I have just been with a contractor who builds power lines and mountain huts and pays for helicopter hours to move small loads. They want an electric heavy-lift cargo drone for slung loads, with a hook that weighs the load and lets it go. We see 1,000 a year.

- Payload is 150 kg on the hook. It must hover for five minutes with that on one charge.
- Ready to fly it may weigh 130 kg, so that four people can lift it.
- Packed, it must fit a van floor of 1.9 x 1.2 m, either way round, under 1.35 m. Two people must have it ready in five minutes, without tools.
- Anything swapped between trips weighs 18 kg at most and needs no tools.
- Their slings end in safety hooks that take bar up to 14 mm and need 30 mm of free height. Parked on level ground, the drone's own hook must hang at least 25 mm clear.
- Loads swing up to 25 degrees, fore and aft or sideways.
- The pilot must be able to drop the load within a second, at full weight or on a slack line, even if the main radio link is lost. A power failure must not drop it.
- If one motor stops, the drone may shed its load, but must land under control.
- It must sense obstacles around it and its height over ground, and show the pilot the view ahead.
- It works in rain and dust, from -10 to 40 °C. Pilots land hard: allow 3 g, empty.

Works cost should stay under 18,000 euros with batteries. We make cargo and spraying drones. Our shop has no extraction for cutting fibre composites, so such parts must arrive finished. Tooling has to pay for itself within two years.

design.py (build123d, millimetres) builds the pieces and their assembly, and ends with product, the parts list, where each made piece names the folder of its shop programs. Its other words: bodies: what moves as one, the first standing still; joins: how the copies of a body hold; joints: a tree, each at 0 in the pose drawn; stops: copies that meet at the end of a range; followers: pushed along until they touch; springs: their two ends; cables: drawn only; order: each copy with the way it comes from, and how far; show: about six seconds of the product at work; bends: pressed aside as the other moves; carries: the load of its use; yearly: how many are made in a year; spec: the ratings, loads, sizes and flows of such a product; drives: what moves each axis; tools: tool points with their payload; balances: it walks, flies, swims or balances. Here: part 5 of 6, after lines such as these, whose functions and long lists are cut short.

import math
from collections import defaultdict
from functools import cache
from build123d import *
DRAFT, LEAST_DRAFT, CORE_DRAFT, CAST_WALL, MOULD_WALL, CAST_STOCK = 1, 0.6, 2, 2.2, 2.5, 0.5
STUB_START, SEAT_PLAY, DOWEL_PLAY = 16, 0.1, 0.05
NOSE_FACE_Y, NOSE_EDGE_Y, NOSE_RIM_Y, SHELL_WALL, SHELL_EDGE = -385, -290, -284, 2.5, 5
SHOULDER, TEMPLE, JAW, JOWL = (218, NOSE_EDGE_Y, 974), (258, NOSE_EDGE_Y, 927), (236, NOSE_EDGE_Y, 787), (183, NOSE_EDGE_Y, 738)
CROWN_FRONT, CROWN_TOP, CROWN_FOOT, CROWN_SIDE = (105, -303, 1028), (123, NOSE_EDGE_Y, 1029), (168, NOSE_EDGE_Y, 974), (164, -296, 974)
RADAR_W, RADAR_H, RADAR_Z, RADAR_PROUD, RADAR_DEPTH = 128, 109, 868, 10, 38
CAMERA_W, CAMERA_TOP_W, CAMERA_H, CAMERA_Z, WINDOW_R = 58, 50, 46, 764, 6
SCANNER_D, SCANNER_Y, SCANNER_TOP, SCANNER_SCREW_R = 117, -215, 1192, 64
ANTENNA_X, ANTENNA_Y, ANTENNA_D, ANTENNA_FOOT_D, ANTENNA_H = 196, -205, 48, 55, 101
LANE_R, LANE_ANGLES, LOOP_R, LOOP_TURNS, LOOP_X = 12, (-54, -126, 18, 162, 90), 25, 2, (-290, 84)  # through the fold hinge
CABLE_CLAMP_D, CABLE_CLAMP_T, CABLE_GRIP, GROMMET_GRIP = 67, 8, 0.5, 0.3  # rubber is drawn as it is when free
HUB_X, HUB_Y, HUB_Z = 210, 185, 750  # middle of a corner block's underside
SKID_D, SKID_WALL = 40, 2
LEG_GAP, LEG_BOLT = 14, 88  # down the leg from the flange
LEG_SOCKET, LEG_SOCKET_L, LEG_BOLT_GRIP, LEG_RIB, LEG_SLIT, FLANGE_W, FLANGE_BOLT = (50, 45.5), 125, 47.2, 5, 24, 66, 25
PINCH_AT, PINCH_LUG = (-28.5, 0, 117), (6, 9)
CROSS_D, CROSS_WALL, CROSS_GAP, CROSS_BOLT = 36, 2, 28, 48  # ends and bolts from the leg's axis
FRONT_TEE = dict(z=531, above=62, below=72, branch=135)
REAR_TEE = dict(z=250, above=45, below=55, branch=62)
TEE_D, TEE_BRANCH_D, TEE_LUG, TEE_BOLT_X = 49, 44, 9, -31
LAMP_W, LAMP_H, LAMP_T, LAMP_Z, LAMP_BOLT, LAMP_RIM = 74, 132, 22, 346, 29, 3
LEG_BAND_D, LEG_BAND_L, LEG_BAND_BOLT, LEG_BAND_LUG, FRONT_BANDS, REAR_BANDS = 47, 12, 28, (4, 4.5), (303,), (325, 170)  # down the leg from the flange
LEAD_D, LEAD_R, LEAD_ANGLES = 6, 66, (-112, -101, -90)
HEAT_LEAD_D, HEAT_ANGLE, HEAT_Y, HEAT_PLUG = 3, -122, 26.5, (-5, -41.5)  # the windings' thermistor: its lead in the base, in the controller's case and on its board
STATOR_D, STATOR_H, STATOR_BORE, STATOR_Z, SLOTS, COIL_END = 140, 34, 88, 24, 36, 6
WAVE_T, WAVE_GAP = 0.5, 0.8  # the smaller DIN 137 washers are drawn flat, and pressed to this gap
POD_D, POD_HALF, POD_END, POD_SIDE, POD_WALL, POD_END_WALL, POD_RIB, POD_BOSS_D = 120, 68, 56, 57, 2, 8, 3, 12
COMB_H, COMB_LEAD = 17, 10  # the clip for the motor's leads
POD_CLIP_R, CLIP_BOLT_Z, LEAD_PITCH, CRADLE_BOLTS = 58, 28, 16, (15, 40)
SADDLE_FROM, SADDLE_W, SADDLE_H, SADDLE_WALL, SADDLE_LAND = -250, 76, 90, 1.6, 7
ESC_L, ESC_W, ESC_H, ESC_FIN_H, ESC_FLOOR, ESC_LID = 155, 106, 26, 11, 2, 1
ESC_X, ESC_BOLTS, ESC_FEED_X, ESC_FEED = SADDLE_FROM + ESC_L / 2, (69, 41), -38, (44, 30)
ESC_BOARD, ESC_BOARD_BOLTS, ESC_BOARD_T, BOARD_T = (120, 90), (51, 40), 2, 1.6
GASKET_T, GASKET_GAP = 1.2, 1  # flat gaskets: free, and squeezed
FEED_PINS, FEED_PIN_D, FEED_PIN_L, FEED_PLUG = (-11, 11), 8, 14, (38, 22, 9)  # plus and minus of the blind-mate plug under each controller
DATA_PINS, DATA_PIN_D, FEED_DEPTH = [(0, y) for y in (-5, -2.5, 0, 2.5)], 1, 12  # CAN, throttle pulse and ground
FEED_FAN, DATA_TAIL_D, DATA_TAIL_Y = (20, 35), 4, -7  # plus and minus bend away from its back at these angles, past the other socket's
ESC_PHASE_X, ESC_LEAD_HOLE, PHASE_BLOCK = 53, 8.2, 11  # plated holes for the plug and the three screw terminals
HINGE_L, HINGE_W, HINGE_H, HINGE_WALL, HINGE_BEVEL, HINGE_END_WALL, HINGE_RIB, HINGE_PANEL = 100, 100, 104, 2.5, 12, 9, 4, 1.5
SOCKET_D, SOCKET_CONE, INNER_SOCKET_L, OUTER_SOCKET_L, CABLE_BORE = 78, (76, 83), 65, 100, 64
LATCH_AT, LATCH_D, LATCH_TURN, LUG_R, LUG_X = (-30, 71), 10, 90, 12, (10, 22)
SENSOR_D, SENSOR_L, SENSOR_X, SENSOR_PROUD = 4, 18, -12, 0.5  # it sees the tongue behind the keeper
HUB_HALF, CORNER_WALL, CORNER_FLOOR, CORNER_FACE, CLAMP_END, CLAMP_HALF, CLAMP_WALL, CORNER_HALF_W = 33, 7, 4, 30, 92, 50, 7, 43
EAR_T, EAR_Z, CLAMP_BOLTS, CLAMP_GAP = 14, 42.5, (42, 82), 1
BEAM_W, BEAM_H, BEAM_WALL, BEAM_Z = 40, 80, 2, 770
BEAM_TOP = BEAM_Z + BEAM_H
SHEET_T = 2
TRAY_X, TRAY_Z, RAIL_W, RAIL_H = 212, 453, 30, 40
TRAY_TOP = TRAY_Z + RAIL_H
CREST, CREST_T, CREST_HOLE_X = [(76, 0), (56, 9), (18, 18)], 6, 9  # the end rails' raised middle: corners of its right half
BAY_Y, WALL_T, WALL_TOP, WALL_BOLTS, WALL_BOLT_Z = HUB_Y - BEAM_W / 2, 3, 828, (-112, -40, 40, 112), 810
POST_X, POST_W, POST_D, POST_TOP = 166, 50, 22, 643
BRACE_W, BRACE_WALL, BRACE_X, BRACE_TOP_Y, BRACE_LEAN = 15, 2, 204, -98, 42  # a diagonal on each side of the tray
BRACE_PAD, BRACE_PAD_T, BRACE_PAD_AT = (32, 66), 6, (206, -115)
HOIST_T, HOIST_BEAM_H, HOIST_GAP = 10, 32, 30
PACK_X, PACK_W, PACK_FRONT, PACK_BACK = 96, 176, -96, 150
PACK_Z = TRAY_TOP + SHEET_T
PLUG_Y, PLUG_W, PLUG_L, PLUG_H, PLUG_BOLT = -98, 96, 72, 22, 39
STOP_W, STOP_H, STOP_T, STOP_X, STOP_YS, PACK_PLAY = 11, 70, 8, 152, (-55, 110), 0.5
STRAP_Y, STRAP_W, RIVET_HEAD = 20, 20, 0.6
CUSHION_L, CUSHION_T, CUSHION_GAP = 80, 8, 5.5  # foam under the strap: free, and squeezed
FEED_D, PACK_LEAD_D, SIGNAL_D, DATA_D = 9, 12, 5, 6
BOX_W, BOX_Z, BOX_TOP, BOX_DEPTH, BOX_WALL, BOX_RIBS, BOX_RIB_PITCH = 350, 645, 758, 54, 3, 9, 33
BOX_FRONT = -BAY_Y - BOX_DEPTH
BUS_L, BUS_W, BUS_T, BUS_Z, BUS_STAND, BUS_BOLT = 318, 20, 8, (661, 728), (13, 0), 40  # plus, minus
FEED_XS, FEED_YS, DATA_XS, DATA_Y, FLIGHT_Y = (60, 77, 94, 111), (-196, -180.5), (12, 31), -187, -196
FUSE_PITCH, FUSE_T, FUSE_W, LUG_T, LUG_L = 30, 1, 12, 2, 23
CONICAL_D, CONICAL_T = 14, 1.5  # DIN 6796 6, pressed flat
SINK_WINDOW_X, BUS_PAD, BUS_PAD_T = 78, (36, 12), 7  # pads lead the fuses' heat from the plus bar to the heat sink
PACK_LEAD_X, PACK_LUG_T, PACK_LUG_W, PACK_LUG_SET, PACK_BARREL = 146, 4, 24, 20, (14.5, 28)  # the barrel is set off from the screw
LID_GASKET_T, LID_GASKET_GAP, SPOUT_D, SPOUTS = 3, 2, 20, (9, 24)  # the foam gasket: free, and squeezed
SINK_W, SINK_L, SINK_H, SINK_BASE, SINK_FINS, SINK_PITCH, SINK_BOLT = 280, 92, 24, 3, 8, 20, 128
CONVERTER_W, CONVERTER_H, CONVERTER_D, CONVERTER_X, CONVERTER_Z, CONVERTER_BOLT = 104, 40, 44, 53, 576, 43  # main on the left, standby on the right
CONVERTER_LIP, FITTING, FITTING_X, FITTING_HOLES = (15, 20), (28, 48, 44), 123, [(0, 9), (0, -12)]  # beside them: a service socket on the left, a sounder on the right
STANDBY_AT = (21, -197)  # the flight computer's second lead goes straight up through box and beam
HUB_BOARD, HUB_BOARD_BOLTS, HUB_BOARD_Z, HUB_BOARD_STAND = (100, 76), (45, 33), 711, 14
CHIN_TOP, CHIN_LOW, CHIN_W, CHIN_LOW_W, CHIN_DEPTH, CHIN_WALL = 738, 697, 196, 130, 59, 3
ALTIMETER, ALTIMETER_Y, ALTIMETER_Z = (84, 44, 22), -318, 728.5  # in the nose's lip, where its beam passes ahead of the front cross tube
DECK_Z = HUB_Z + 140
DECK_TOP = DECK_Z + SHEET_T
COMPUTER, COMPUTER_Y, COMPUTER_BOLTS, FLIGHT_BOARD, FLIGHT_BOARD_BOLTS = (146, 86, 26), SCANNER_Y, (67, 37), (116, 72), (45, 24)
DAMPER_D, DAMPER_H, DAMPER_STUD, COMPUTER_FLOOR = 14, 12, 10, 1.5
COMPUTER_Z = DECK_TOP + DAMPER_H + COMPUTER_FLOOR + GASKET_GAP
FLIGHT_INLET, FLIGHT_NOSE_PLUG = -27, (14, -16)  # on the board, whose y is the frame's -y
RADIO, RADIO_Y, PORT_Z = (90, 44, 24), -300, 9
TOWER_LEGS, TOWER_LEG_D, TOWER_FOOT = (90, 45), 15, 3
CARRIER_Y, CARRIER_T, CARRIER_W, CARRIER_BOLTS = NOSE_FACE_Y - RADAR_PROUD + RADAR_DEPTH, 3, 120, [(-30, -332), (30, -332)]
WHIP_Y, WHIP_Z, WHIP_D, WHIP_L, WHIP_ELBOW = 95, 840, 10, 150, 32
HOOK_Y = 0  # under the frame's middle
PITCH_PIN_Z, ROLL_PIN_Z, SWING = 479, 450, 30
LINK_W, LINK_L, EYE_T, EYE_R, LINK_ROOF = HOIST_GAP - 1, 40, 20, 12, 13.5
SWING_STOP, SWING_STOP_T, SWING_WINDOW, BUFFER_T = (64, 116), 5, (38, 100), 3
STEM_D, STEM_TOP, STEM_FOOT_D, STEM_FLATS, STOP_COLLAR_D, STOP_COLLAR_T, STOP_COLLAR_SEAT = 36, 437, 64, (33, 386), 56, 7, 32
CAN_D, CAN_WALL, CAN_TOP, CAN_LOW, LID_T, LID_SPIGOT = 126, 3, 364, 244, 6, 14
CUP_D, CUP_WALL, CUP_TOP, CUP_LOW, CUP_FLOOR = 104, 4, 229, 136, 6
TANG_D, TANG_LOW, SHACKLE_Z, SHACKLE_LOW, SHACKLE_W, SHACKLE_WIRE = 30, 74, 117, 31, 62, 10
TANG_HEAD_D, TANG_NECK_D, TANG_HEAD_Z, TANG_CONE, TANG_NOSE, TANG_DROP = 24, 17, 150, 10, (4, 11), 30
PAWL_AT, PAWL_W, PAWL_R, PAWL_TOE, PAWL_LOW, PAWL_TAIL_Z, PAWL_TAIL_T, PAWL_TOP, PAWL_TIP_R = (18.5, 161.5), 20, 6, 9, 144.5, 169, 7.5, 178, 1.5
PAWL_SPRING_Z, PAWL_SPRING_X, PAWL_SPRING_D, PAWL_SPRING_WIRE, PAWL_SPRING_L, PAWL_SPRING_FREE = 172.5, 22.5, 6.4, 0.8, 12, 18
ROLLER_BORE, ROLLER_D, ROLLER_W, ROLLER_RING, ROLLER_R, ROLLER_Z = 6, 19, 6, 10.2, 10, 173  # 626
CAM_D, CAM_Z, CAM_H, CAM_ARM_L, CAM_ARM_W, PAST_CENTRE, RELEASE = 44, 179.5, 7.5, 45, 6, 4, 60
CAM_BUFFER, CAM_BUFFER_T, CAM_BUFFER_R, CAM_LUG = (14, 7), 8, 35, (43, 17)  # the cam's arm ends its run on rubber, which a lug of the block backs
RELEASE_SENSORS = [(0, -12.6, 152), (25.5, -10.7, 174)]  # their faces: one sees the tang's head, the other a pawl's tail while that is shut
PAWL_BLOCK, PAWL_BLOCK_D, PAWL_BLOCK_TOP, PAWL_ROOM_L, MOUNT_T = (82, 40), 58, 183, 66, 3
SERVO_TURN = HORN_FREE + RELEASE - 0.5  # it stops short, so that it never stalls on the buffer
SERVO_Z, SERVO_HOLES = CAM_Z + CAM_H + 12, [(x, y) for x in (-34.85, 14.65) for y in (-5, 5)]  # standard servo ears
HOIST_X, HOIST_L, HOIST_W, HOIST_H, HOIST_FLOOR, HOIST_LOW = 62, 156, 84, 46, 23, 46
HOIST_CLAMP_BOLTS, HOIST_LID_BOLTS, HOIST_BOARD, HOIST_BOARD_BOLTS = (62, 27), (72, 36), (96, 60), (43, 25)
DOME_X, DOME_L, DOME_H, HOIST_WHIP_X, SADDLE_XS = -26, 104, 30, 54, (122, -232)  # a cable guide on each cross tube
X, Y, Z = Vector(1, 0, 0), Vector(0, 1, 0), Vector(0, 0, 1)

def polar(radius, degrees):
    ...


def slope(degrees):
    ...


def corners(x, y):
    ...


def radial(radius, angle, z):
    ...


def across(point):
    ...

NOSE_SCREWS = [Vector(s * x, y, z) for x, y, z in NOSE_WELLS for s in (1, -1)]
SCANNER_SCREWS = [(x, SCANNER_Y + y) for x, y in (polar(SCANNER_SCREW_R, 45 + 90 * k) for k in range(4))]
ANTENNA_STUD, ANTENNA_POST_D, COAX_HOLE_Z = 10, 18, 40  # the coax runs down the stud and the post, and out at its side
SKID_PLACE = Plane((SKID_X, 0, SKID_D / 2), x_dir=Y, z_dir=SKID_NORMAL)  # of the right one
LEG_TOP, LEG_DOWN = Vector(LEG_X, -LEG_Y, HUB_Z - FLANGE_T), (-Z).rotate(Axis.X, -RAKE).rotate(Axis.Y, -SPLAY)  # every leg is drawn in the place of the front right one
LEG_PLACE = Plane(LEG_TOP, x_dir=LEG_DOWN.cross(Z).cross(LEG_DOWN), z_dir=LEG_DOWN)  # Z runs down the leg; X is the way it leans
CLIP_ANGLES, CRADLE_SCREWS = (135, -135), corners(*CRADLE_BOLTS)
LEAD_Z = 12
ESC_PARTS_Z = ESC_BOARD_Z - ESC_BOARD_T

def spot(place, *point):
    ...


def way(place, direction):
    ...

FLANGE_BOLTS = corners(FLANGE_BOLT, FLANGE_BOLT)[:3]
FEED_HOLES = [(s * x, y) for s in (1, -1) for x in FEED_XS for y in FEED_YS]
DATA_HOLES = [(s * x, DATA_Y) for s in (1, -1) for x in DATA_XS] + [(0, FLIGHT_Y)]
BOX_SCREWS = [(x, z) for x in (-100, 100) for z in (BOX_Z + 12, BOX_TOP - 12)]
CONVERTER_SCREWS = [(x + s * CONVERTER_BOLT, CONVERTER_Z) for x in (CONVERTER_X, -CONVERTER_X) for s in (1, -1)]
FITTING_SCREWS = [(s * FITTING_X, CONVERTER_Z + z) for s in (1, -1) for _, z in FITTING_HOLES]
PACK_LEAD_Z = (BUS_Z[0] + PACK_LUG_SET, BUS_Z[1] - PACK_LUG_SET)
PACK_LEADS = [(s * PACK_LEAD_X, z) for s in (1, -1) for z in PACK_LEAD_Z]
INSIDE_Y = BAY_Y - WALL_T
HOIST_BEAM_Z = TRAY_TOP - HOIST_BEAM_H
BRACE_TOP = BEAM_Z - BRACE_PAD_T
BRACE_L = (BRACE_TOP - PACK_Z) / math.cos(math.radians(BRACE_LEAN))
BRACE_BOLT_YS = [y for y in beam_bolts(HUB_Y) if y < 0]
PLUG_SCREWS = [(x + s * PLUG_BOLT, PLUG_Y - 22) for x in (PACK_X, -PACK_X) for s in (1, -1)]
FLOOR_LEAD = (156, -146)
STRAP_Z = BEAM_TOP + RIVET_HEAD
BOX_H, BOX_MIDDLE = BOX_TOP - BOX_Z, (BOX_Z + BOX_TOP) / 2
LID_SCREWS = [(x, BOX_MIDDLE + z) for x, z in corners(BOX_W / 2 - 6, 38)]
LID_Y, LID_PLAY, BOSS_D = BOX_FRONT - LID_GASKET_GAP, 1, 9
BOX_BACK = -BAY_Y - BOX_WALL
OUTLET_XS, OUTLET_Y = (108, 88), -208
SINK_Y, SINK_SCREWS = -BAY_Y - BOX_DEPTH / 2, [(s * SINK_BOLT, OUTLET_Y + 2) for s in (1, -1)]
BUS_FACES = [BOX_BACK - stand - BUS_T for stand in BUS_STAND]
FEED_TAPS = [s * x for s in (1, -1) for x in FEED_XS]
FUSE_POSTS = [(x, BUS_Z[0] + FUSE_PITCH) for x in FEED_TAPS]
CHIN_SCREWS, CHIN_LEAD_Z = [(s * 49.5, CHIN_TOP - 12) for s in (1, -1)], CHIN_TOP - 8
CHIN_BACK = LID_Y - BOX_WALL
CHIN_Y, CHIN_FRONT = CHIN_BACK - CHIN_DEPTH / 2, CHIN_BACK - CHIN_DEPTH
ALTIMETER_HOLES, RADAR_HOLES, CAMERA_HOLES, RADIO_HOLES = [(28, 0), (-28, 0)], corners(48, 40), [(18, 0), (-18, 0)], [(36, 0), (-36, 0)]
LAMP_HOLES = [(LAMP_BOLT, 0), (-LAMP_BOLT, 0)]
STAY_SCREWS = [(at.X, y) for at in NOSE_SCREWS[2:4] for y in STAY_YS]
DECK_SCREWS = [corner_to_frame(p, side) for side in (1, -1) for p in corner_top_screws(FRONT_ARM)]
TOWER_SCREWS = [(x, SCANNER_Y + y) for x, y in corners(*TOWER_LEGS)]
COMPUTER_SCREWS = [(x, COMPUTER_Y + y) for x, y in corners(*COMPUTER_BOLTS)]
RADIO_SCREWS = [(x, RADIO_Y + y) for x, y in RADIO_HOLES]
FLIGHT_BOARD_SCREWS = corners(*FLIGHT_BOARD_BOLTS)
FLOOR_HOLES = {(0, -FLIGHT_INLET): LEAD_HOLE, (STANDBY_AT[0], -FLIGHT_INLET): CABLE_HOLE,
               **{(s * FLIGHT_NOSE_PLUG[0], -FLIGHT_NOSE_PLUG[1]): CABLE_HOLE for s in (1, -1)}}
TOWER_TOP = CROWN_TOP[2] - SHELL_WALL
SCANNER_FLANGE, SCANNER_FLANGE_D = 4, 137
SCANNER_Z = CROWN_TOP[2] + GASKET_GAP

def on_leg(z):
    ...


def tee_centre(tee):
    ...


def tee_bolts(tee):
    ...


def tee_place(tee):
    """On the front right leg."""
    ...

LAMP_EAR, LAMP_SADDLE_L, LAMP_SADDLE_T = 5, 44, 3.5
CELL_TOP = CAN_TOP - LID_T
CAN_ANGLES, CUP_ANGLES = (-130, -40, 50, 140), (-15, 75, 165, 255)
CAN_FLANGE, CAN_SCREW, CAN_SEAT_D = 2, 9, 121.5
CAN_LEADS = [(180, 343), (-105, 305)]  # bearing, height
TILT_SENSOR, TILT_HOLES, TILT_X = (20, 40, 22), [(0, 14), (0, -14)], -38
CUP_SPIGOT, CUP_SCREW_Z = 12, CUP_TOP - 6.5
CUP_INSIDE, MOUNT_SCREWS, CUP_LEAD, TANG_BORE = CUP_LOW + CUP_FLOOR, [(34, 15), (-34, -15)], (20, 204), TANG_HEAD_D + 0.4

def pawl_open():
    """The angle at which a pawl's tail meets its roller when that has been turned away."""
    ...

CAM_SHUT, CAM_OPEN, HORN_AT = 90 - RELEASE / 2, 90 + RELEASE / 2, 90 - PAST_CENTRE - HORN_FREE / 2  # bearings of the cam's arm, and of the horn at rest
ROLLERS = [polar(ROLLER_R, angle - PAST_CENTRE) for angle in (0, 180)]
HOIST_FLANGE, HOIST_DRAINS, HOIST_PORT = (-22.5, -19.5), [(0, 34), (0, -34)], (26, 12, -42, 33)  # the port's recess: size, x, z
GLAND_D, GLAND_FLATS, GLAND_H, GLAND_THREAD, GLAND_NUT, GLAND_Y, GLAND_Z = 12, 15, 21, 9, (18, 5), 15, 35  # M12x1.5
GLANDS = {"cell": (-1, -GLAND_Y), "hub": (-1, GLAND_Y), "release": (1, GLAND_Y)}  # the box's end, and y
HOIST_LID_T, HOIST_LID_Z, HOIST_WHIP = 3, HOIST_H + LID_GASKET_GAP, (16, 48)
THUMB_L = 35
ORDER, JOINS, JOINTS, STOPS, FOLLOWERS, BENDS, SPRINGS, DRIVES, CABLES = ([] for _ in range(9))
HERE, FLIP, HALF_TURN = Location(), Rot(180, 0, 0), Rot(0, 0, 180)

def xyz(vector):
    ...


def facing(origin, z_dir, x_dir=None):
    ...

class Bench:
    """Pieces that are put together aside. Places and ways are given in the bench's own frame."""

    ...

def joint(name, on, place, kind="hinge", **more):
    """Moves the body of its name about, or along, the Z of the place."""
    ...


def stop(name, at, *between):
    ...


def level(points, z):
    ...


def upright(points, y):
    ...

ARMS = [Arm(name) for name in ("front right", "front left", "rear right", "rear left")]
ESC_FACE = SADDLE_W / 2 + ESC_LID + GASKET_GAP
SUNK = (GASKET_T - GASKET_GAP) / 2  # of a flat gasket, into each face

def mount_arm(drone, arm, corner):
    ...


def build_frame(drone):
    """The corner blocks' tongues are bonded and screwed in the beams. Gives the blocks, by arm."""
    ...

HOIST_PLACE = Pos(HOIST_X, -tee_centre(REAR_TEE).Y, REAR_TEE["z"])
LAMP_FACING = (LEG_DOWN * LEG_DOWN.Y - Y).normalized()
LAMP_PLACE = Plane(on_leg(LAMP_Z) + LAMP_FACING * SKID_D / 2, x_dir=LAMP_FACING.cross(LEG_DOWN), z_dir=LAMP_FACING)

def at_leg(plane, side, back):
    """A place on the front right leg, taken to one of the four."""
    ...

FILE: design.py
def build_skid(side):
    bench = Bench("right skid" if side > 0 else "left skid")
    loop = bench.within((HERE if side > 0 else HALF_TURN) * SKID_PLACE.location)
    bridge = loop.fit("Skid bridge")
    halves = {side * s: loop.fit(piece, HERE, s * X, 30, weld=bridge) for piece, s in (("Skid a", 1), ("Skid b", -1))}
    for back, piece, tee, bands in ((-1, "Front tee", FRONT_TEE, FRONT_BANDS), (1, "Rear tee", REAR_TEE, REAR_BANDS)):
        leg, skid = bench.within(at_leg(LEG_PLACE, side, back)), halves[back]
        for down in bands:
            band = leg.within(Pos(0, 0, down + LEG_BAND_L / 2) * (HERE if back > 0 else HALF_TURN))
            band.fit("Leg band", HERE, -Z, down + LEG_BAND_L, clamp=skid)
            band.fasten("Tapping screw 4.2x13", [(LEG_BAND_BOLT, LEG_BAND_LUG[0] + CLAMP_GAP, 0)], Y)
        clamp = bench.within(at_leg(tee_place(tee), side, back))
        clamp.fit(piece + " a", HERE, Y, TEE_D, clamp=skid)
        clamp.fit(piece + " b", HERE, -Y, TEE_D, clamp=skid)
        clamp.bolt("Cap screw M5x16", [(TEE_BOLT_X, TEE_LUG / 2, z) for z in tee_bolts(tee)], Y, TEE_LUG)
        leg.fit("Leg socket", HERE, -Z, LEG_SOCKET_L + 10, clamp=skid)
        leg.bolt("Cap screw M6x55", [(0, LEG_BOLT_GRIP / 2, LEG_BOLT)], Y, LEG_BOLT_GRIP)
        leg.fasten("Cap screw M5x16", [Vector(PINCH_AT) + Y * PINCH_LUG[0]], Y)
    lamp = bench.within(at_leg(LAMP_PLACE, side, -1))
    lamp.fit("Lamp saddle", HERE, -Z, SKID_D + 10, clamp=halves[-1])
    lamp.fit("Lamp", HERE, Z, 20, clamp=halves[-1])
    lamp.fasten("Cap screw M4x12", level(LAMP_HOLES, -LAMP_EAR), -Z)
    return bench


def flange_turn(side, back):
    """The flange has no screw where the leg leans."""
    return Rot(0, 0, math.degrees(math.atan2(back, side)) + 45)


def mount_hoist_controller(bench, tube):
    box = Bench("hoist controller", bench.frame)
    JOINS.append([box.fit("Hoist box"), tube, "clamp"])
    for end, y in GLANDS.values():
        wall = box.within(facing((end * HOIST_L / 2, y, GLAND_Z), end * X, Y))
        wall.fit("Cable gland", HERE, Z, 15)
        wall.fit("Gland nut", Pos(0, 0, -MOULD_WALL - (HOIST_H - HOIST_FLOOR - 2) * slope(LEAST_DRAFT)) * FLIP, [Z * -12, Y * end * 30])
    box.fit("Hoist board", Pos(0, 0, HOIST_FLOOR + 4), Z, 30)
    box.fasten("Tapping screw 2.9x9.5", level(corners(*HOIST_BOARD_BOLTS), HOIST_FLOOR + 4 + BOARD_T), Z, 30)
    box.fit("Hoist gasket", Pos(0, 0, HOIST_H - (LID_GASKET_T - LID_GASKET_GAP) / 2), Z, 10)
    lid = Bench("hoist lid", bench.frame * Pos(0, 0, HOIST_LID_Z))
    lid.fit("Hoist lid")
    for piece, x, z in (("Puck antenna", DOME_X, DOME_H), ("Hoist aerial", HOIST_WHIP_X, HOIST_LID_T)):
        lid.fit("Aerial gasket", Pos(x, 0, z - SUNK), Z, 10)
        lid.fit(piece, Pos(x, 0, z + GASKET_GAP), Z, 20)
        lid.fasten("Lock nut M6", [(x, 0, z - HOIST_LID_T)], -Z, 40)
    box.take(lid, Z, 20)
    box.fasten("Tapping screw 4.2x16", level(corners(*HOIST_LID_BOLTS), HOIST_LID_Z + HOIST_LID_T), Z)
    bench.take(box, Z, 30)
    bench.fit("Hoist clamp", HERE, -Z, 30, clamp=tube)
    bench.fasten("Tapping screw 4.2x32", level(corners(*HOIST_CLAMP_BOLTS), HOIST_FLANGE[0]), -Z, 60)


def mount_landing_frame(drone):
    legs, right = Bench("landing frame"), build_skid(1)
    legs.steps = build_skid(-1).steps
    for piece, tee, turn, guide, x in zip(("Front cross tube", "Rear cross tube"), (FRONT_TEE, REAR_TEE), (HERE, HALF_TURN), ("Cable bracket", "Cable saddle"), SADDLE_XS):
        place = turn * Pos(0, tee_centre(tee).Y, tee["z"])
        tube = legs.fit(piece, place, X, 120)
        legs.fit(guide, Pos(place.position + X * x), X, tee_centre(tee).X - x + 40, glue=tube)
    legs.take(right, X, 120)
    for back, tee in ((-1, FRONT_TEE), (1, REAR_TEE)):
        head = way(at_leg(tee_place(tee), -back, back), Y)
        head *= math.copysign(1, head.Y * back)
        at = tee_centre(tee)
        legs.bolt("Cap screw M5x55", [Vector(s * (at.X - CROSS_BOLT), -back * at.Y, at.Z) + head * TEE_BRANCH_D / 2 for s in (1, -1)], head, TEE_BRANCH_D)
    mount_hoist_controller(legs.within(HOIST_PLACE), tube)
    drone.take(legs, -Z, 60)
    drone.fasten("Cap screw M8x16", [spot(Pos(side * HUB_X, back * HUB_Y, LEG_TOP.Z) * flange_turn(side, back), x, y, 0)
                                     for side, back in corners(1, 1) for x, y in FLANGE_BOLTS], -Z, LEG_TOP.Z)


def mount_tray(drone):
    """Gives the buffer that the hook's swing ends on."""
    tray, walls = Bench("tray"), []
    floor = tray.fit("Tray floor", Pos(0, 0, TRAY_TOP))
    lengthwise = [tray.fit(piece, Pos(s * x, 0, z) * Rot(0, 0, 90), -Z, 20, weld=floor)
                  for piece, x, z in (("Hoist beam", (HOIST_GAP + HOIST_T) / 2, HOIST_BEAM_Z), ("Side rail", TRAY_X - RAIL_W / 2, TRAY_Z)) for s in (1, -1)]
    rim = tray.fit("Swing stop", Pos(0, HOOK_Y, HOIST_BEAM_Z - SWING_STOP_T), -Z, 20, weld=lengthwise[:2])
    for piece, turn in (("Front wall", HERE), ("Rear wall", HALF_TURN)):
        end = tray.within(turn)
        rail = end.fit("End rail", Pos(0, -INSIDE_Y - RAIL_W / 2, TRAY_Z), -Y, 20, weld=lengthwise)
        walls.append(end.fit(piece, facing((0, -INSIDE_Y, 0), -Y, X), -Y, 40, weld=[rail, floor]))
        for s in (1, -1):
            end.fit("Wall post", Pos(s * POST_X, -BAY_Y, TRAY_TOP) * HALF_TURN, -Y, 40, weld=[rail, walls[-1]])
        end.fit("Rail crest", facing((0, CREST_T - INSIDE_Y - RAIL_W + 1, TRAY_TOP), -Y, X), Z, 20, weld=rail)
    beside = [(Vector(s * (PACK_X + PACK_W / 2 + PACK_PLAY), y, PACK_Z), s * X) for s in (1, -1) for y in STOP_YS]
    at_the_ends = [(Vector(s * STOP_X, y + back * PACK_PLAY, PACK_Z), back * Y) for s in (1, -1) for y, back in ((PACK_FRONT, -1), (PACK_BACK, 1))]
    for at, outward in beside + at_the_ends:
        tray.fit("Pack stop", facing(at, outward.cross(Z), outward) * Pos(0, 0, -STOP_T / 2), Z, 80, weld=floor)
    for y in STOP_YS:
        tray.fit("Pack divider", facing((0, y + STOP_T / 2, PACK_Z), -Y, X), Z, 80, weld=floor)
    up_the_brace = Z.rotate(Axis.X, BRACE_LEAN)
    for s in (1, -1):
        top = Vector(s * BRACE_X, BRACE_TOP_Y, BRACE_TOP)
        brace = tray.fit("Tray brace", facing(top - up_the_brace * BRACE_L, up_the_brace, Y.rotate(Axis.X, BRACE_LEAN)), s * X, 30, weld=floor)
        tray.fit("Brace pad", facing((s * BRACE_PAD_AT[0], BRACE_PAD_AT[1], BRACE_TOP if s > 0 else BEAM_Z), s * Z, s * X), Z, 20, weld=brace)
    buffer = tray.fit("Swing buffer", Pos(0, HOOK_Y, HOIST_BEAM_Z - SWING_STOP_T - BUFFER_T), -Z, 20, glue=rim)
    tray.fasten("Grommet 12", level([FLOOR_LEAD, across(FLOOR_LEAD)], PACK_Z), Z, 20, press=floor)
    for s in (1, -1):
        tray.fit("Pack socket", Pos(s * PACK_X, PLUG_Y, PACK_Z), Z, 340)
    tray.fasten("Cap screw M5x12", level(PLUG_SCREWS, TRAY_TOP), -Z, 60)
    drone.take(tray, -Z, WALL_TOP)
    for turn in (HERE, HALF_TURN):
        end = drone.within(turn)
        end.fasten("Cap screw M6x14", [(x, -BAY_Y - BEAM_WALL, WALL_BOLT_Z) for x in WALL_BOLTS], -Y, 60)
        end.fasten("Lock nut M6", [(x, -INSIDE_Y, WALL_BOLT_Z) for x in WALL_BOLTS], Y, 20)
    drone.fasten("Cap screw M6x20", [(s * HUB_X, y, BRACE_TOP) for s in (1, -1) for y in BRACE_BOLT_YS], -Z)
    return buffer


HUB_BOARD_Y = BOX_BACK - HUB_BOARD_STAND


def mount_power_box(drone):
    drone.put([drone.place("Converter", facing((s * CONVERTER_X, -BAY_Y, CONVERTER_Z), -Y, X)) for s in (1, -1)], [Y * -4, Z * 70, Y * -80])
    for s, piece in ((-1, "Service socket"), (1, "Sounder")):
        drone.fit(piece, facing((s * FITTING_X, -BAY_Y, CONVERTER_Z), -Y, X), [Y * -4, Z * 70, Y * -80])
    drone.fasten("Cap screw M5x12", upright(CONVERTER_SCREWS + FITTING_SCREWS, -INSIDE_Y), Y)
    box = Bench("power box")
    shell = box.fit("Power box")
    box.put([box.place("Fuse post", facing(at, Y, Z), glue=shell) for at in upright(FUSE_POSTS, BUS_FACES[0])], -Y, 50)
    box.fasten("Grommet 13", level(FEED_HOLES, BOX_TOP), Z, 10, press=shell)
    box.fasten("Grommet 9", level(DATA_HOLES, BOX_TOP), Z, 12, press=shell)
    box.fasten("Grommet 8", [(*STANDBY_AT, BOX_TOP)], Z, 10, press=shell)
    box.fasten("Grommet 16", [(x, length - BAY_Y, z) for (x, z), length in zip(PACK_LEADS, SPOUTS * 2)], Y, 10, press=shell)
    sink = box.fit("Heat sink", HERE, -Z, 10)
    box.put([box.place("Busbar pad", Pos(s * SINK_WINDOW_X, BUS_FACES[0] + BUS_T / 2, BOX_Z), glue=sink) for s in (1, -1)], [Z * 5, Y * -BOX_DEPTH])  # self-adhesive
    box.fasten("Grommet 12", [(s * x, OUTLET_Y, BOX_Z - SINK_BASE) for x in OUTLET_XS for s in (1, -1)], -Z, 30, press=sink)
    box.bolt("Cap screw M5x16", level(SINK_SCREWS, BOX_Z - SINK_BASE), -Z, SINK_BASE + BOX_WALL - 0.3)
    drone.take(box, -Y, 100)
    drone.bolt("Cap screw M5x16", upright(BOX_SCREWS, BOX_BACK), -Y, BOX_WALL + WALL_T)
    taps, over_the_screws = [(x, 0) for x in FEED_TAPS], [Z * 9, Y * 14, Z * BOX_DEPTH]

    def clamp_taps(bench, screw, grip, way_in=Z):
        bench.put([bench.place("Conical washer", Pos(at)) for at in level(taps, grip)], way_in, BOX_DEPTH)
        bench.fasten(screw, level(taps, grip + CONICAL_T), Z, BOX_DEPTH)

    for z, face, fused in zip(BUS_Z, BUS_FACES, (True, False)):
        bar = drone.within(facing((0, face, z), -Y, X))
        bar.fit("Busbar", Pos(0, 0, -BUS_T), over_the_screws if fused else Z, BOX_DEPTH)
        bar.fasten("Tapping screw 4.2x16", [(s * BUS_BOLT, 0, 0) for s in (1, -1)], Z, BOX_DEPTH)
        bar.put([bar.place("Pack lug", Pos(s * PACK_LEAD_X, 0, 0) * (HERE if fused else HALF_TURN)) for s in (1, -1)], Z, BOX_DEPTH + 20)
        for piece, height in (("Wave washer M8", PACK_LUG_T), ("Cap screw M8x12", PACK_LUG_T + WAVE_GAP)):
            bar.fasten(piece, [(s * PACK_LEAD_X, 0, height) for s in (1, -1)], Z, BOX_DEPTH)
        if fused:
            bar.put([bar.place("Fuse", Pos(tap)) for tap in taps], over_the_screws)
            clamp_taps(bar, "Button screw M6x10", FUSE_T, over_the_screws)
            bar = bar.within(Pos(0, FUSE_PITCH, FUSE_T))
        bar.put([bar.place("Cable lug", Pos(tap)) for tap in taps], Z, BOX_DEPTH)
        clamp_taps(bar, "Button screw M6x12" if fused else "Button screw M6x10", LUG_T)
    board = drone.within(facing((0, HUB_BOARD_Y, HUB_BOARD_Z), -Y, X))
    board.fit("Hub board", HERE, Z, 47)
    board.fasten("Tapping screw 2.9x9.5", level(corners(*HUB_BOARD_BOLTS), BOARD_T), Z, 45)
    drone.fit("Power box gasket", facing((0, BOX_FRONT + (LID_GASKET_T - LID_GASKET_GAP) / 2, BOX_MIDDLE), -Y, X), -Y, 10)
    lid = Bench("power box lid")
    lid.fit("Chin")
    lid.fasten("Grommet 8", [(0, LID_Y, CHIN_LEAD_Z)], Y, 10, press=lid.fit("Power box lid", HERE, Y, 20))
    lid.bolt("Cap screw M5x16", upright(CHIN_SCREWS, LID_Y), Y, BOX_WALL + CHIN_WALL)
    drone.take(lid, -Y, 40)
    drone.fasten("Tapping screw 4.2x16", upright(LID_SCREWS, CHIN_BACK), -Y)


FLIGHT_BOARD_Z = COMPUTER_Z + COMPUTER[2] - 10

def mount_avionics(drone):
    deck = Bench("deck")

    def inserts(bench, holder, points):
        bench.fasten("Insert M4x8", points, -Y, press=holder)

    deck.fit("Deck", Pos(0, 0, DECK_Z))
    computer = Bench("flight computer", Pos(0, COMPUTER_Y, 0))
    case = computer.fit("Computer case", Pos(0, 0, COMPUTER_Z))
    computer.fit("Flight board", Pos(0, 0, FLIGHT_BOARD_Z) * FLIP, -Z, 30)
    computer.fasten("Cap screw M3x8", level(FLIGHT_BOARD_SCREWS, FLIGHT_BOARD_Z - BOARD_T), -Z, 30)
    for s in (1, -1):
        computer.fasten("Grommet 12", [(s * COMPUTER[0] / 2, 0, COMPUTER_Z + PORT_Z)], s * X, 10, press=case)
    computer.fit("Computer gasket", Pos(0, 0, COMPUTER_Z - GASKET_GAP - SUNK), -Z, 10)
    floor = computer.fit("Computer floor", Pos(0, 0, DECK_TOP + DAMPER_H), -Z, 10)
    computer.put([computer.place(f"Grommet {d}", Pos(x, y, DECK_TOP + DAMPER_H) * FLIP, press=floor) for (x, y), d in FLOOR_HOLES.items()], -Z, 12)
    computer.put([computer.place("Damper", Pos(x, y, DECK_TOP)) for x, y in corners(*COMPUTER_BOLTS)], -Z, 15)
    deck.take(computer, Z, 20)
    deck.fasten("Button screw M4x6", level(COMPUTER_SCREWS, DECK_Z), -Z)
    deck.fit("Radio", Pos(0, RADIO_Y, DECK_TOP), Z, 20)
    deck.fasten("Button screw M4x10", level(RADIO_SCREWS, DECK_Z), -Z)
    tower = deck.fit("Scanner tower", HERE, Z, 60)
    deck.fasten("Cap screw M5x16", level(TOWER_SCREWS, DECK_TOP + TOWER_FOOT), Z, TOWER_TOP - DECK_Z + 16)
    deck.fasten("Lock nut M5", level(TOWER_SCREWS, DECK_Z), -Z, 20)
    deck.fasten("Insert M4x8", level(SCANNER_SCREWS, TOWER_TOP), Z, press=tower)
    inserts(deck, tower, NOSE_SCREWS[:2])
    antennas = [(s * ANTENNA_X, ANTENNA_Y) for s in (1, -1)]
    for x, y in antennas:
        post = Bench("antenna post " + ("right" if x > 0 else "left"), deck.frame * Pos(x, y, DECK_TOP) * (HERE if x > 0 else HALF_TURN))
        post.fasten("Grommet 8", [(-ANTENNA_POST_D / 2, 0, COAX_HOLE_Z)], -X, 10, press=post.fit("Antenna post"))
        deck.take(post, Z, 20)
    deck.fasten("Button screw M6x12", level(antennas, DECK_Z), -Z)
    front = Bench("nose sensors")
    inserts(front, front.fit("Sensor carrier"), NOSE_SCREWS[4:])
    for piece, z, holes in (("Nose radar", RADAR_Z, RADAR_HOLES), ("Camera", CAMERA_Z, CAMERA_HOLES)):
        unit = front.within(facing((0, CARRIER_Y, z), -Y, X))
        unit.fit(piece, HERE, Z, 20)
        unit.fasten("Button screw M4x12", level(holes, -CARRIER_T), -Z)
    foot = front.within(facing((0, ALTIMETER_Y, ALTIMETER_Z + ALTIMETER[2]), -Z, X))
    foot.fit("Height radar", HERE, Z, 20)
    foot.fasten("Cap screw M4x12", level(ALTIMETER_HOLES, -CARRIER_T), -Z)
    deck.take(front, -Y, 60)
    deck.bolt("Cap screw M5x16", level(CARRIER_BOLTS, DECK_TOP), Z, SHEET_T + CARRIER_T)
    for at in NOSE_SCREWS[2:4]:
        inserts(deck, deck.fit("Nose stay", Pos(at - NOSE_SCREWS[2]), -Z, 20), [at])
    deck.fasten("Tapping screw 4.2x13", level(STAY_SCREWS, DECK_TOP), Z)
    drone.take(deck, Z, 150)
    drone.fasten("Button screw M4x10", level(DECK_SCREWS, DECK_TOP), Z)

    drone.fit("Hood", HERE, Z, 150)
    drone.put([drone.place("Antenna gasket", Pos(at)) for at in level(antennas, SHOULDER[2] - SUNK)], Z, 20)
    drone.fasten("Antenna", level(antennas, SHOULDER[2] + GASKET_GAP), Z, 20)
    drone.fit("Scanner gasket", Pos(0, SCANNER_Y, CROWN_TOP[2] - SUNK), Z, 20)
    drone.fit("Scanner", Pos(0, SCANNER_Y, SCANNER_Z), Z, 20)
    drone.fit("Scanner collar", Pos(0, SCANNER_Y, SCANNER_Z), Z, 180)
    drone.fasten("Cap screw M4x20", level(SCANNER_SCREWS, SCANNER_Z + SCANNER_FLANGE + 4), Z, 45)
    drone.fit("Nose", HERE, -Y, 120)
    drone.fasten("Button screw M4x10", [at - Y * SHELL_WALL for at in NOSE_SCREWS], -Y, 45)
    for s in (1, -1):
        drone.fit("Radio aerial", facing((s * (HUB_X + BEAM_W / 2 + RIVET_HEAD), WHIP_Y, WHIP_Z), s * X, -Z), s * X, 20)


def radial_screws(bench, piece, radius, angles, z):
    for place in (radial(radius, angle, z) for angle in angles):
        bench.fasten(piece, [place.origin], place.z_dir)


HOOK_PLACE = Pos(0, HOOK_Y, 0)
PAWLS = {"right pawl": HERE, "left pawl": HALF_TURN}


def build_release(frame):
    """Gives the cup with what is in it. Pawls, pins and the tang's head are greased."""
    works, cam = Bench("release unit", frame, "hook"), Bench("release cam", frame, "release")
    housing, disc = works.fit("Pawl block"), cam.fit("Release cam", Pos(0, 0, CAM_Z))
    works.fit("Tang", HERE, -Z, 40, "tang")
    for (name, turn), at in zip(PAWLS.items(), ROLLERS):
        side, roller = works.within(turn), name.replace("pawl", "roller")
        pawl = side.fit("Pawl", Rot(90, 0, 0), [X * 4, Z * 45], body=name)
        side.fit("Pawl pin", facing((PAWL_AT[0], -PAWL_BLOCK[1] / 2, PAWL_AT[1]), Y), Y, 50, press=housing)
        stud = Bench(roller, frame * Pos(*at, ROLLER_Z), "release")
        pin = stud.fit("Roller pin", press=disc)
        rings = stud.put([stud.place("Roller inner ring", press=pin), stud.place("Roller outer ring", HERE, roller)], Z, 15)
        cam.take(stud, -Z, 10)
        joint(roller, "release", stud.frame)
        joint(name, "hook", side.frame * facing((PAWL_AT[0], 0, PAWL_AT[1]), -Y), range=[0, pawl_open()])
        FOLLOWERS.append({"joint": name, "between": [pawl, rings[1]], "toward": 1})
    works.take(cam, Z, 15)
    seat = Rot(0, 0, CAM_OPEN) * facing((CAM_BUFFER_R, CAM_ARM_W / 2, CAM_Z + CAM_BUFFER[1] / 2), Y, X)
    buffer = works.fit("Cam buffer", seat, Z, 15, glue=housing)
    works.fit("Servo mount", HERE, Z, 15)
    for name, turn in PAWLS.items():
        side, ends = works.within(turn), [(x, 0, PAWL_SPRING_Z) for x in (PAWL_SPRING_X, PAWL_SPRING_X + PAWL_SPRING_L)]
        spring = side.fit("Pawl spring", facing(ends[0], X), X, 25)
        side.fasten("Set screw M8x6", [Vector(ends[1]) + X * 6], X)
        SPRINGS.append({"copy": spring, "from": [name, xyz(spot(side.frame, *ends[0]))], "to": ["hook", xyz(spot(side.frame, *ends[1]))]})
    works.put([works.place("Latch sensor", facing(at, Y), glue=housing) for at in RELEASE_SENSORS], -Y, SENSOR_L + 5)
    servo = works.put([works.place("Servo case", Pos(0, 0, SERVO_Z) * FLIP), works.place("Servo output", Pos(0, 0, SERVO_Z) * FLIP, "release servo")], Z, 25)
    works.fasten("Tapping screw 2.9x9.5", level(SERVO_HOLES, SERVO_Z), Z, 45)
    shell, seat = works.fit("Hook cup", HERE, -Z, CUP_TOP - TANG_LOW + 5), radial(CUP_D / 2, *CUP_LEAD)
    works.fasten("Cap screw M4x50", level(MOUNT_SCREWS, PAWL_BLOCK_TOP + MOUNT_T), Z, CUP_TOP - CUP_LOW)
    works.fasten("Grommet 9", [seat.origin], seat.z_dir, 15, press=shell)

    # With 150 kg each tail presses its roller with 500 N, and the servo turns the cam over centre with 0.8 N m; the load then throws it onto its buffer.
    # With a slack line the springs (17 N shut, 8 N open) part the pawls, and the tang falls out by its own weight
    joint("release servo", "hook", frame * Pos(0, 0, CAM_Z), range=[0, SERVO_TURN])
    DRIVES.append({"joint": "release servo", "by": servo, "rated": 2, "peak": 3.2, "speed": 400})  # the peak is what the servo gives on 3 A
    joint("release", "hook", frame * Pos(0, 0, CAM_Z), range=[0, RELEASE])
    FOLLOWERS.insert(0, {"joint": "release", "between": [disc, servo[1]], "pushed": True})
    stop("release", 0, disc, housing)
    stop("release", RELEASE, disc, buffer)
    joint("tang", "hook", frame * Pos(0, 0, CUP_LOW) * FLIP, "turn-slide", range={"slide": [0, TANG_DROP], "turn": [-180, 180]}, comes_out=True,
          holds_by="load", after={"release servo": SERVO_TURN})  # it hangs on the pawls until they open
    return works


def mount_hook(drone, buffer):
    """Gives the shackle."""
    hook = Bench("hook", drone.frame, "hook")
    hook.fit("Can top", Pos(0, 0, CAN_TOP))
    hook.fit("Swing sensor", Pos(TILT_X, 0, CELL_TOP) * FLIP, -Z, 20)
    hook.fasten("Button screw M4x12", [(TILT_X + x, y, CAN_TOP) for x, y in TILT_HOLES], Z)
    stem = hook.fit("Hook stem", HERE, Z, 30)
    collar = hook.fit("Stop collar", Pos(0, 0, STEM_TOP - STOP_COLLAR_T), Z, 35, press=stem)
    hook.fit("Load cell", HERE, -Z, 30)
    can = hook.fit("Hook can", HERE, -Z, CAN_TOP - CAN_LOW + 20)
    for seat in (radial(CAN_D / 2, *lead) for lead in CAN_LEADS):
        hook.fasten("Grommet 9", [seat.origin], seat.z_dir, 15, press=can)
    hook.fit("Can bottom", Pos(0, 0, CAN_LOW) * FLIP, -Z, 40)
    for z in (CAN_TOP - CAN_SCREW, CAN_LOW + CAN_SCREW):
        radial_screws(hook, "Button screw M4x10", CAN_D / 2, CAN_ANGLES, z)
    hook.fit("Cup lid", HERE, -Z, 20)
    hook.take(build_release(drone.frame), -Z, 20)
    radial_screws(hook, "Cap screw M5x12", CUP_D / 2, CUP_ANGLES, CUP_SCREW_Z)
    eye = hook.within(Pos(0, 0, SHACKLE_Z), "shackle")
    shackle = eye.fit("Shackle", HERE, -Y, 30)
    eye.bolt("Cap screw M10x80", [(SHACKLE_W / 2 + 0.5, 0, 0)], X, SHACKLE_W + 1)
    hook.fit("Hook link", Pos(0, 0, PITCH_PIN_Z), Z, 40, "hook link")
    roll = hook.within(facing((0, LINK_L / 2, ROLL_PIN_Z), -Y, X), "hook link")
    roll.fasten("Shoulder screw 10x40", [(0, 0, 0)], Z, 60)
    roll.fasten("Lock nut M8", [(0, 0, 0)], -Z, 20)
    drone.take(hook, -Z, 45)
    pitch = drone.within(facing((-HOIST_GAP / 2 - HOIST_T, 0, PITCH_PIN_Z), X))
    pitch.fasten("Shoulder screw 10x50", [(0, 0, 0)], Z, TRAY_X + 50)
    pitch.fasten("Lock nut M8", [(0, 0, 0)], -Z, 20)

    joint("hook link", "frame", drone.frame * facing((0, 0, PITCH_PIN_Z), X), range=[-SWING, SWING], holds_by="load")
    joint("hook", "hook link", drone.frame * facing((0, 0, ROLL_PIN_Z), Y), range=[-SWING, SWING], holds_by="load")
    for name in ("hook link", "hook"):
        for s in (1, -1):
            stop(name, s * SWING, collar, buffer)
    joint("shackle", "tang", drone.frame * facing((0, 0, SHACKLE_Z), X), slack=True)
    return shackle


def build():
    """Gives the shackle."""
    drone = Bench("drone", steps=ORDER)
    blocks = build_frame(drone)
    mount_landing_frame(drone)
    buffer = mount_tray(drone)
    mount_power_box(drone)
    for arm in ARMS:
        mount_arm(drone, arm, blocks[arm.name])
    mount_avionics(drone)
    shackle = mount_hook(drone.within(HOOK_PLACE), buffer)
    drone.put([drone.place("Battery pack", Pos(s * PACK_X, PLUG_Y, PACK_Z)) for s in (1, -1)], Z, 380)
    strap = Bench("pack strap", Pos(0, STRAP_Y, STRAP_Z))
    bar = strap.fit("Pack strap")
    strap.put([strap.place("Pack cushion", Pos(s * PACK_X, 0, -CUSHION_T), glue=bar) for s in (1, -1)], -Z, 10)
    drone.take(strap, Z, 60)
    for piece, z in (("Wave washer M6", 0), ("Thumb screw", WAVE_GAP)):
        drone.fasten(piece, [(s * HUB_X, STRAP_Y, STRAP_Z + STRAP_W + z) for s in (1, -1)], Z, THUMB_L + 5)
    return shackle


SHACKLE = build()


# ---------------------------------------------------------------- cables, mostly
RED, BLACK = "red rubber", "black rubber"  # silicone, for 200 C
BEND = 3.2  # the radius of a cable's bends, in diameters


def run(d, points, frame=HERE, body="frame"):
    """Stations along straights from point to point, with a bend of a little over three diameters at each corner."""
    points = [spot(frame, *point) for point in points]
    legs = [(b - a).normalized() for a, b in zip(points, points[1:])]
    stations = [(points[0], legs[0])]
    for corner, before, after in zip(points[1:], legs, legs[1:]):
        reach = BEND * d * math.tan(math.radians(before.get_angle(after) / 2))
        stations += [(corner - before * reach, before), (corner + after * reach, after)]
    stations.append((points[-1], legs[-1]))
    return [[body, xyz(point), xyz(leg)] for k, (point, leg) in enumerate(stations) if k == 0 or (point - stations[k - 1][0]).length > 1]


def cable(d, through, finish=BLACK):
    CABLES.append({"d": d, "finish": finish, "through": through})


def lead(d, points, frame=HERE, body="frame", finish=BLACK):
    cable(d, run(d, points, frame, body), finish)


def hinge_loop(arm, angle):
    """Two slack turns in stub and hinge, which pay out 120 mm when the arm is folded."""
    def at(s):
        y, z = polar(LANE_R + (LOOP_R - LANE_R) * math.sin(math.pi * s), angle + 360 * LOOP_TURNS * (s - math.sin(math.tau * s) / math.tau))
        return spot(arm.frame, arm.sizes["joint"] + LOOP_X[0] + s * (LOOP_X[1] - LOOP_X[0]), y, z)

    return [["frame" if s < 0.8 else arm.body, xyz(at(s)), xyz((at(s + 0.01) - at(s - 0.01)).normalized())] for s in (k / 16 for k in range(2, 15))]


HUB_PLUG_X, HUB_PLUG_TOP, HUB_PLUGS = 44, 32, {"lamp": 20.5, "converter": 7, "hoist": -9.5, "pack": -22}  # sockets on the hub board
HUB_FLIGHT_PLUG, HUB_RADAR_PLUG, HUB_TAP, POWER_PLUG_H, SIGNAL_PLUG_H = 20, 8, (20, -16), 17, 6
FLIGHT_PLUG_X, FLIGHT_PLUG_Y = 53, 7
HOIST_PLUGS = {"cell": (-42, -12), "hub": (-42, 12), "release": (4, 24)}
HOIST_PUCK_PLUG, HOIST_AERIAL_PLUG = (30, 12), (43, -8)
HUB_FACE = HUB_BOARD_Y - BOARD_T
ROW_PITCH, LOWEST_ROW = FEED_D + 0.3, BEAM_Z + 28.5  # the leads lie in three columns in the beams
SOCKET_X, SOCKET_BACK = ESC_X + ESC_FEED_X, SADDLE_W / 2 - FEED_DEPTH


def along_the_frame(arm, start, hole_at, column, row, angle):
    """From the power box up into the crossbeam, and along the beams to a lane of the stub. column: 1 toward the battery bay, -1 away from it."""
    (x, y), off = hole_at, column * ROW_PITCH
    points = [start, (x, y, BOX_TOP - 3), (x, y, row)]
    if column > 0:  # the data leads pass behind the minus leads, and rise over them to the top lane
        points += [(along, FEED_YS[1] + FEED_D - 0.5, row) for along in (FEED_XS[0] - 4, FEED_XS[-1] + 20)]
    if arm.end == "front":
        points += [(HUB_X - HUB_HALF + 12, off - HUB_Y, row)] + [(HUB_X - 4, off - HUB_Y - 4, row + 24)] * (column > 0)
    else:
        points += [(HUB_X - off, off - HUB_Y, row), (HUB_X - off, HUB_Y - HUB_HALF + 16, row)]
    return [(arm.side * x, y, z) for x, y, z in points] + [spot(arm.frame, x, *polar(LANE_R, angle)) for x in (STUB_START - 4, arm.sizes["joint"] + LOOP_X[0])]


def wire_arm(arm):
    """Each controller has its own plus and minus from the busbars to its socket. One data lead, with a tail to each socket, serves both, and the latch's sensor."""
    rear, clamp = arm.end == "rear", arm.sizes["joint"] + LOOP_X[1] + CABLE_CLAMP_T - arm.sizes["pod"]

    def through_the_arm(d, inner, angle, outer, finish=BLACK):
        outer = [(clamp + x, *polar(LANE_R, angle)) for x in (-CABLE_CLAMP_T, 20)] + outer
        cable(d, run(d, inner) + hinge_loop(arm, angle) + run(d, outer, arm.pod, arm.body), finish)

    splice = X * (SOCKET_X - 110)
    for upper, s in enumerate((-1, 1)):
        place = upper if rear else 2 + upper
        x, row = FEED_XS[-1 - place], LOWEST_ROW + place * ROW_PITCH
        for minus, finish in enumerate((RED, BLACK)):
            left = minus == (arm.side > 0)
            angle = LANE_ANGLES[2 * upper + (not left)]
            start = (x, FEED_YS[minus], BUS_Z[minus] + (0 if minus else FUSE_PITCH) + LUG_L)
            back, fan = Vector(SOCKET_X + FEED_PINS[minus], -s * SOCKET_BACK), FEED_FAN[minus]
            corner = back + Y * s * BEND * FEED_D
            knee = corner - X.rotate(Axis.Y, s * fan) * BEND * FEED_D * (1 + math.tan(math.radians(fan / 2)))
            through_the_arm(FEED_D, along_the_frame(arm, start, (x, FEED_YS[minus]), minus - 1, row, angle), angle,
                            [(splice.X - 80, *polar(LANE_R, angle)), (splice.X, knee.Y, knee.Z), knee, corner, back], finish)
        back = Vector(SOCKET_X, -s * SOCKET_BACK, s * DATA_TAIL_Y)
        corner = back + Y * s * BEND * DATA_TAIL_D
        lead(DATA_TAIL_D, [splice, corner - X * 50, corner, back], arm.pod, arm.body)
    x = DATA_XS[rear]
    inner = along_the_frame(arm, (x, DATA_Y, HUB_BOARD_Z + HUB_PLUG_TOP), (x, DATA_Y), 1, LOWEST_ROW + (21 if rear else 28), LANE_ANGLES[4])
    lead(DATA_D, inner)  # behind the stub's clamp it parts into the sensor's lead and the one that goes on
    through_the_arm(DATA_D, [inner[-1], inner[-1] + way(arm.frame, X) * 2], LANE_ANGLES[4], [(splice.X - 150, *polar(LANE_R, LANE_ANGLES[4])), splice - X * 90, splice])
    y, wall = arm.hand * LATCH_AT[0], Vector(0, *polar(CABLE_BORE / 2 - 1.6, 90 + arm.hand * 50))
    spliced = spot((arm.frame * arm.at_joint).inverse(), *inner[-1])
    lead(3, [(SENSOR_X, y, HINGE_H / 2 + SENSOR_PROUD - SENSOR_L), (SENSOR_X, y, 22), wall - X * 70, wall + X * (LOOP_X[0] + 50), spliced], arm.frame * arm.at_joint)

    clip, out = Vector(*polar(POD_CLIP_R + COMB_LEAD, CLIP_ANGLES[1])), -ESC_FACE - LEAD_Z
    for place in arm.halves.values():
        for k, angle in zip((1, 0, -1), LEAD_ANGLES):
            z, (x, y) = k * LEAD_PITCH, polar(LEAD_R, angle)
            bend = [(-26, -61, z)] if k < 0 else []
            lead(LEAD_D, [(ESC_X + ESC_PHASE_X, out, z), (ESC_X + ESC_L / 2 + 4, out, z), (clip.X - 10, clip.Y + 6, z), *bend, (x, y, z), (x, y, POD_HALF + STATOR_Z - COIL_END)],
                 place, arm.body)
        x, y = polar(LEAD_R, HEAT_ANGLE)
        plug, over_the_clip = (ESC_X + HEAT_PLUG[0], -HEAT_PLUG[1]), CLIP_BOLT_Z + 14
        lead(HEAT_LEAD_D, [(plug[0], -ESC_FACE - ESC_PARTS_Z + SIGNAL_PLUG_H - 2, plug[1]), (plug[0] + 12, out, plug[1]), (ESC_X + ESC_PHASE_X - 20, out, HEAT_Y),
                           (ESC_X + ESC_L / 2 + 8, out, HEAT_Y), (clip.X - 16, y, over_the_clip), (x, y, over_the_clip), (x, y, POD_HALF + STATOR_Z - COIL_END)], place, arm.body)


def from_the_hub(side, plug, outlet_x, *onward):
    """Out of a plug on the hub board, clear of the lugs, and down through the power box's floor."""
    z, power = HUB_BOARD_Z + HUB_PLUGS[plug], plug == "converter"
    front = HUB_FACE - POWER_PLUG_H - 16 if power else OUTLET_Y
    points = [(HUB_PLUG_X, HUB_FACE - (POWER_PLUG_H if power else SIGNAL_PLUG_H), z), (HUB_PLUG_X, front, z), (outlet_x, front, z), (outlet_x, OUTLET_Y, BOX_Z + 6), *onward]
    return [(side * x, y, z) for x, y, z in map(tuple, points)]

def wire_body():
    board_z, port_z = FLIGHT_BOARD_Z - BOARD_T, COMPUTER_Z + PORT_Z
    for s in (1, -1):
        def sided(*points):
            return [(s * x, y, z) for x, y, z in map(tuple, points)]

        for z, face, y, finish in zip(PACK_LEAD_Z, BUS_FACES, (PLUG_Y - 20, PLUG_Y - 5), (RED, BLACK)):
            lead(PACK_LEAD_D, sided((PACK_X + 30, y, PACK_Z + PLUG_H), (PACK_LEAD_X, y, z), (PACK_LEAD_X, face + PACK_BARREL[1], z)), finish=finish)
        x = OUTLET_XS[1] - 2.5
        lead(4, from_the_hub(s, "pack", x, (x, OUTLET_Y, 612), (x, PLUG_Y - 22, 612), (x, PLUG_Y - 22, PACK_Z + PLUG_H)))
        x = OUTLET_XS[0] - 2  # to that side's converter: two cores of pack voltage, and two of 12 V back
        lead(SIGNAL_D, from_the_hub(s, "converter", x, (x, OUTLET_Y, BOX_Z - 28), (x - 7, OUTLET_Y + 6, CONVERTER_Z + CONVERTER_H / 2)))
        for z, face, y, finish in zip(BUS_Z, BUS_FACES, (-2.5, 2.5), (RED, BLACK)):  # its feed, from under a screw of each bar
            tap, front = Vector(HUB_TAP[0], HUB_FACE - POWER_PLUG_H, HUB_BOARD_Z + HUB_TAP[1] + y), HUB_FACE - POWER_PLUG_H - 10
            between = (FEED_XS[0] + FEED_XS[1]) / 2
            rise = [(between, front + 6, tap.Z - 2), (between, front + 6, z - 6)] if z > tap.Z else [(between, front, z)]
            lead(3, sided(tap, (tap.X, front, tap.Z), *rise, (between, face, rise[-1][2])), finish=finish)
        behind_leg = [on_leg(z) - LAMP_FACING * (SKID_D / 2 + 10) for z in (FRONT_TEE["z"] - 10, LAMP_Z + 100)]
        x, lamp, under = OUTLET_XS[0] + 2.5, LAMP_PLACE.location, BOX_Z - SINK_H - 8
        lead(4, from_the_hub(s, "lamp", x, (x, OUTLET_Y, under), (POST_X - 6, OUTLET_Y, under), (POST_X + 36, OUTLET_Y, CONVERTER_Z), *behind_leg,
                             spot(lamp, -28, 46, -36), spot(lamp, -28, 46, 0)))
        lead(3, sided((FITTING_X + 6, OUTLET_Y + 14, CONVERTER_Z + FITTING[1] / 2), (FITTING_X + 12, OUTLET_Y, under)))  # socket and sounder have cores in the lamps' leads
        lead(3, sided((FLIGHT_PLUG_X, COMPUTER_Y - FLIGHT_PLUG_Y, board_z - 2), (COMPUTER[0] / 2 - 6, COMPUTER_Y - 2, port_z + 2), (COMPUTER[0] / 2 + 8, COMPUTER_Y - 2, port_z + 2),
                      (ANTENNA_X - 30, ANTENNA_Y, DECK_TOP + COAX_HOLE_Z), (ANTENNA_X, ANTENNA_Y, DECK_TOP + COAX_HOLE_Z), (ANTENNA_X, ANTENNA_Y, SHOULDER[2] + GASKET_GAP - 8)))
        lead(3, sided((RADIO[0] / 2, RADIO_Y, DECK_TOP + 12), (135, RADIO_Y, DECK_TOP + 12), (135, -230, DECK_TOP + 12),
                      (135, -230, DECK_Z - 24), (135, -135, DECK_Z - 24), (HUB_X + 24, -120, BEAM_TOP + 6),
                      (HUB_X + 24, -60, WHIP_Z), (HUB_X + 24, WHIP_Y - WHIP_D / 2 - 1.5, WHIP_Z)))
    inlet = COMPUTER_Y - FLIGHT_INLET
    lead(DATA_D, [(0, HUB_FACE - SIGNAL_PLUG_H, HUB_BOARD_Z + HUB_FLIGHT_PLUG), (0, FLIGHT_Y, BOX_TOP - 10), (0, FLIGHT_Y, BEAM_Z + 12), (0, -HUB_Y, BEAM_TOP - 16),
                  (0, -HUB_Y, BEAM_TOP + 8), (0, inlet, DECK_Z), (0, inlet, board_z - 2)])
    x, y = STANDBY_AT
    lead(4, [(x, y, HUB_BOARD_Z + HUB_FLIGHT_PLUG), (x, y, BEAM_TOP + 10), (x, inlet, DECK_Z), (x, inlet, board_z - 2)])
    lead(4, [(FLIGHT_PLUG_X, COMPUTER_Y + FLIGHT_PLUG_Y, board_z - 3), (COMPUTER[0] / 2 - 8, COMPUTER_Y + 2, port_z - 1), (COMPUTER[0] / 2 + 20, COMPUTER_Y + 2, port_z - 1),
             (COMPUTER[0] / 2 + 20, SCANNER_Y, port_z + 50), (0, SCANNER_Y, port_z + 70), (0, SCANNER_Y, SCANNER_Z)])
    lead(4, [(-FLIGHT_PLUG_X, COMPUTER_Y + FLIGHT_PLUG_Y, board_z - 3), (8 - COMPUTER[0] / 2, COMPUTER_Y + 2, port_z - 1), (-COMPUTER[0] / 2 - 36, COMPUTER_Y + 2, port_z - 1),
             (-COMPUTER[0] / 2 - 36, RADIO_Y + 12, DECK_TOP + PORT_Z), (-RADIO[0] / 2, RADIO_Y + 12, DECK_TOP + PORT_Z)])
    for x, z in ((-FLIGHT_NOSE_PLUG[0], RADAR_Z - 20), (FLIGHT_NOSE_PLUG[0], CAMERA_Z + 4)):
        lead(4, [(x, COMPUTER_Y - FLIGHT_NOSE_PLUG[1], board_z - 2), (x, COMPUTER_Y - FLIGHT_NOSE_PLUG[1], DECK_Z - 22),
                 (0, CARRIER_Y + 70, DECK_Z - 24 if x < 0 else z + 60), (0, CARRIER_Y + 40, z), (0, CARRIER_Y, z)])
    lead(4, [(0, HUB_FACE - SIGNAL_PLUG_H, HUB_BOARD_Z + HUB_RADAR_PLUG), (0, LID_Y + 8, CHIN_LEAD_Z), (0, CHIN_BACK - 8, CHIN_LEAD_Z),
             (0, CHIN_Y, CHIN_LEAD_Z), (0, CHIN_FRONT + 14, CHIN_TOP + 5), (0, ALTIMETER_Y + ALTIMETER[1] / 2, CHIN_TOP + 5)])
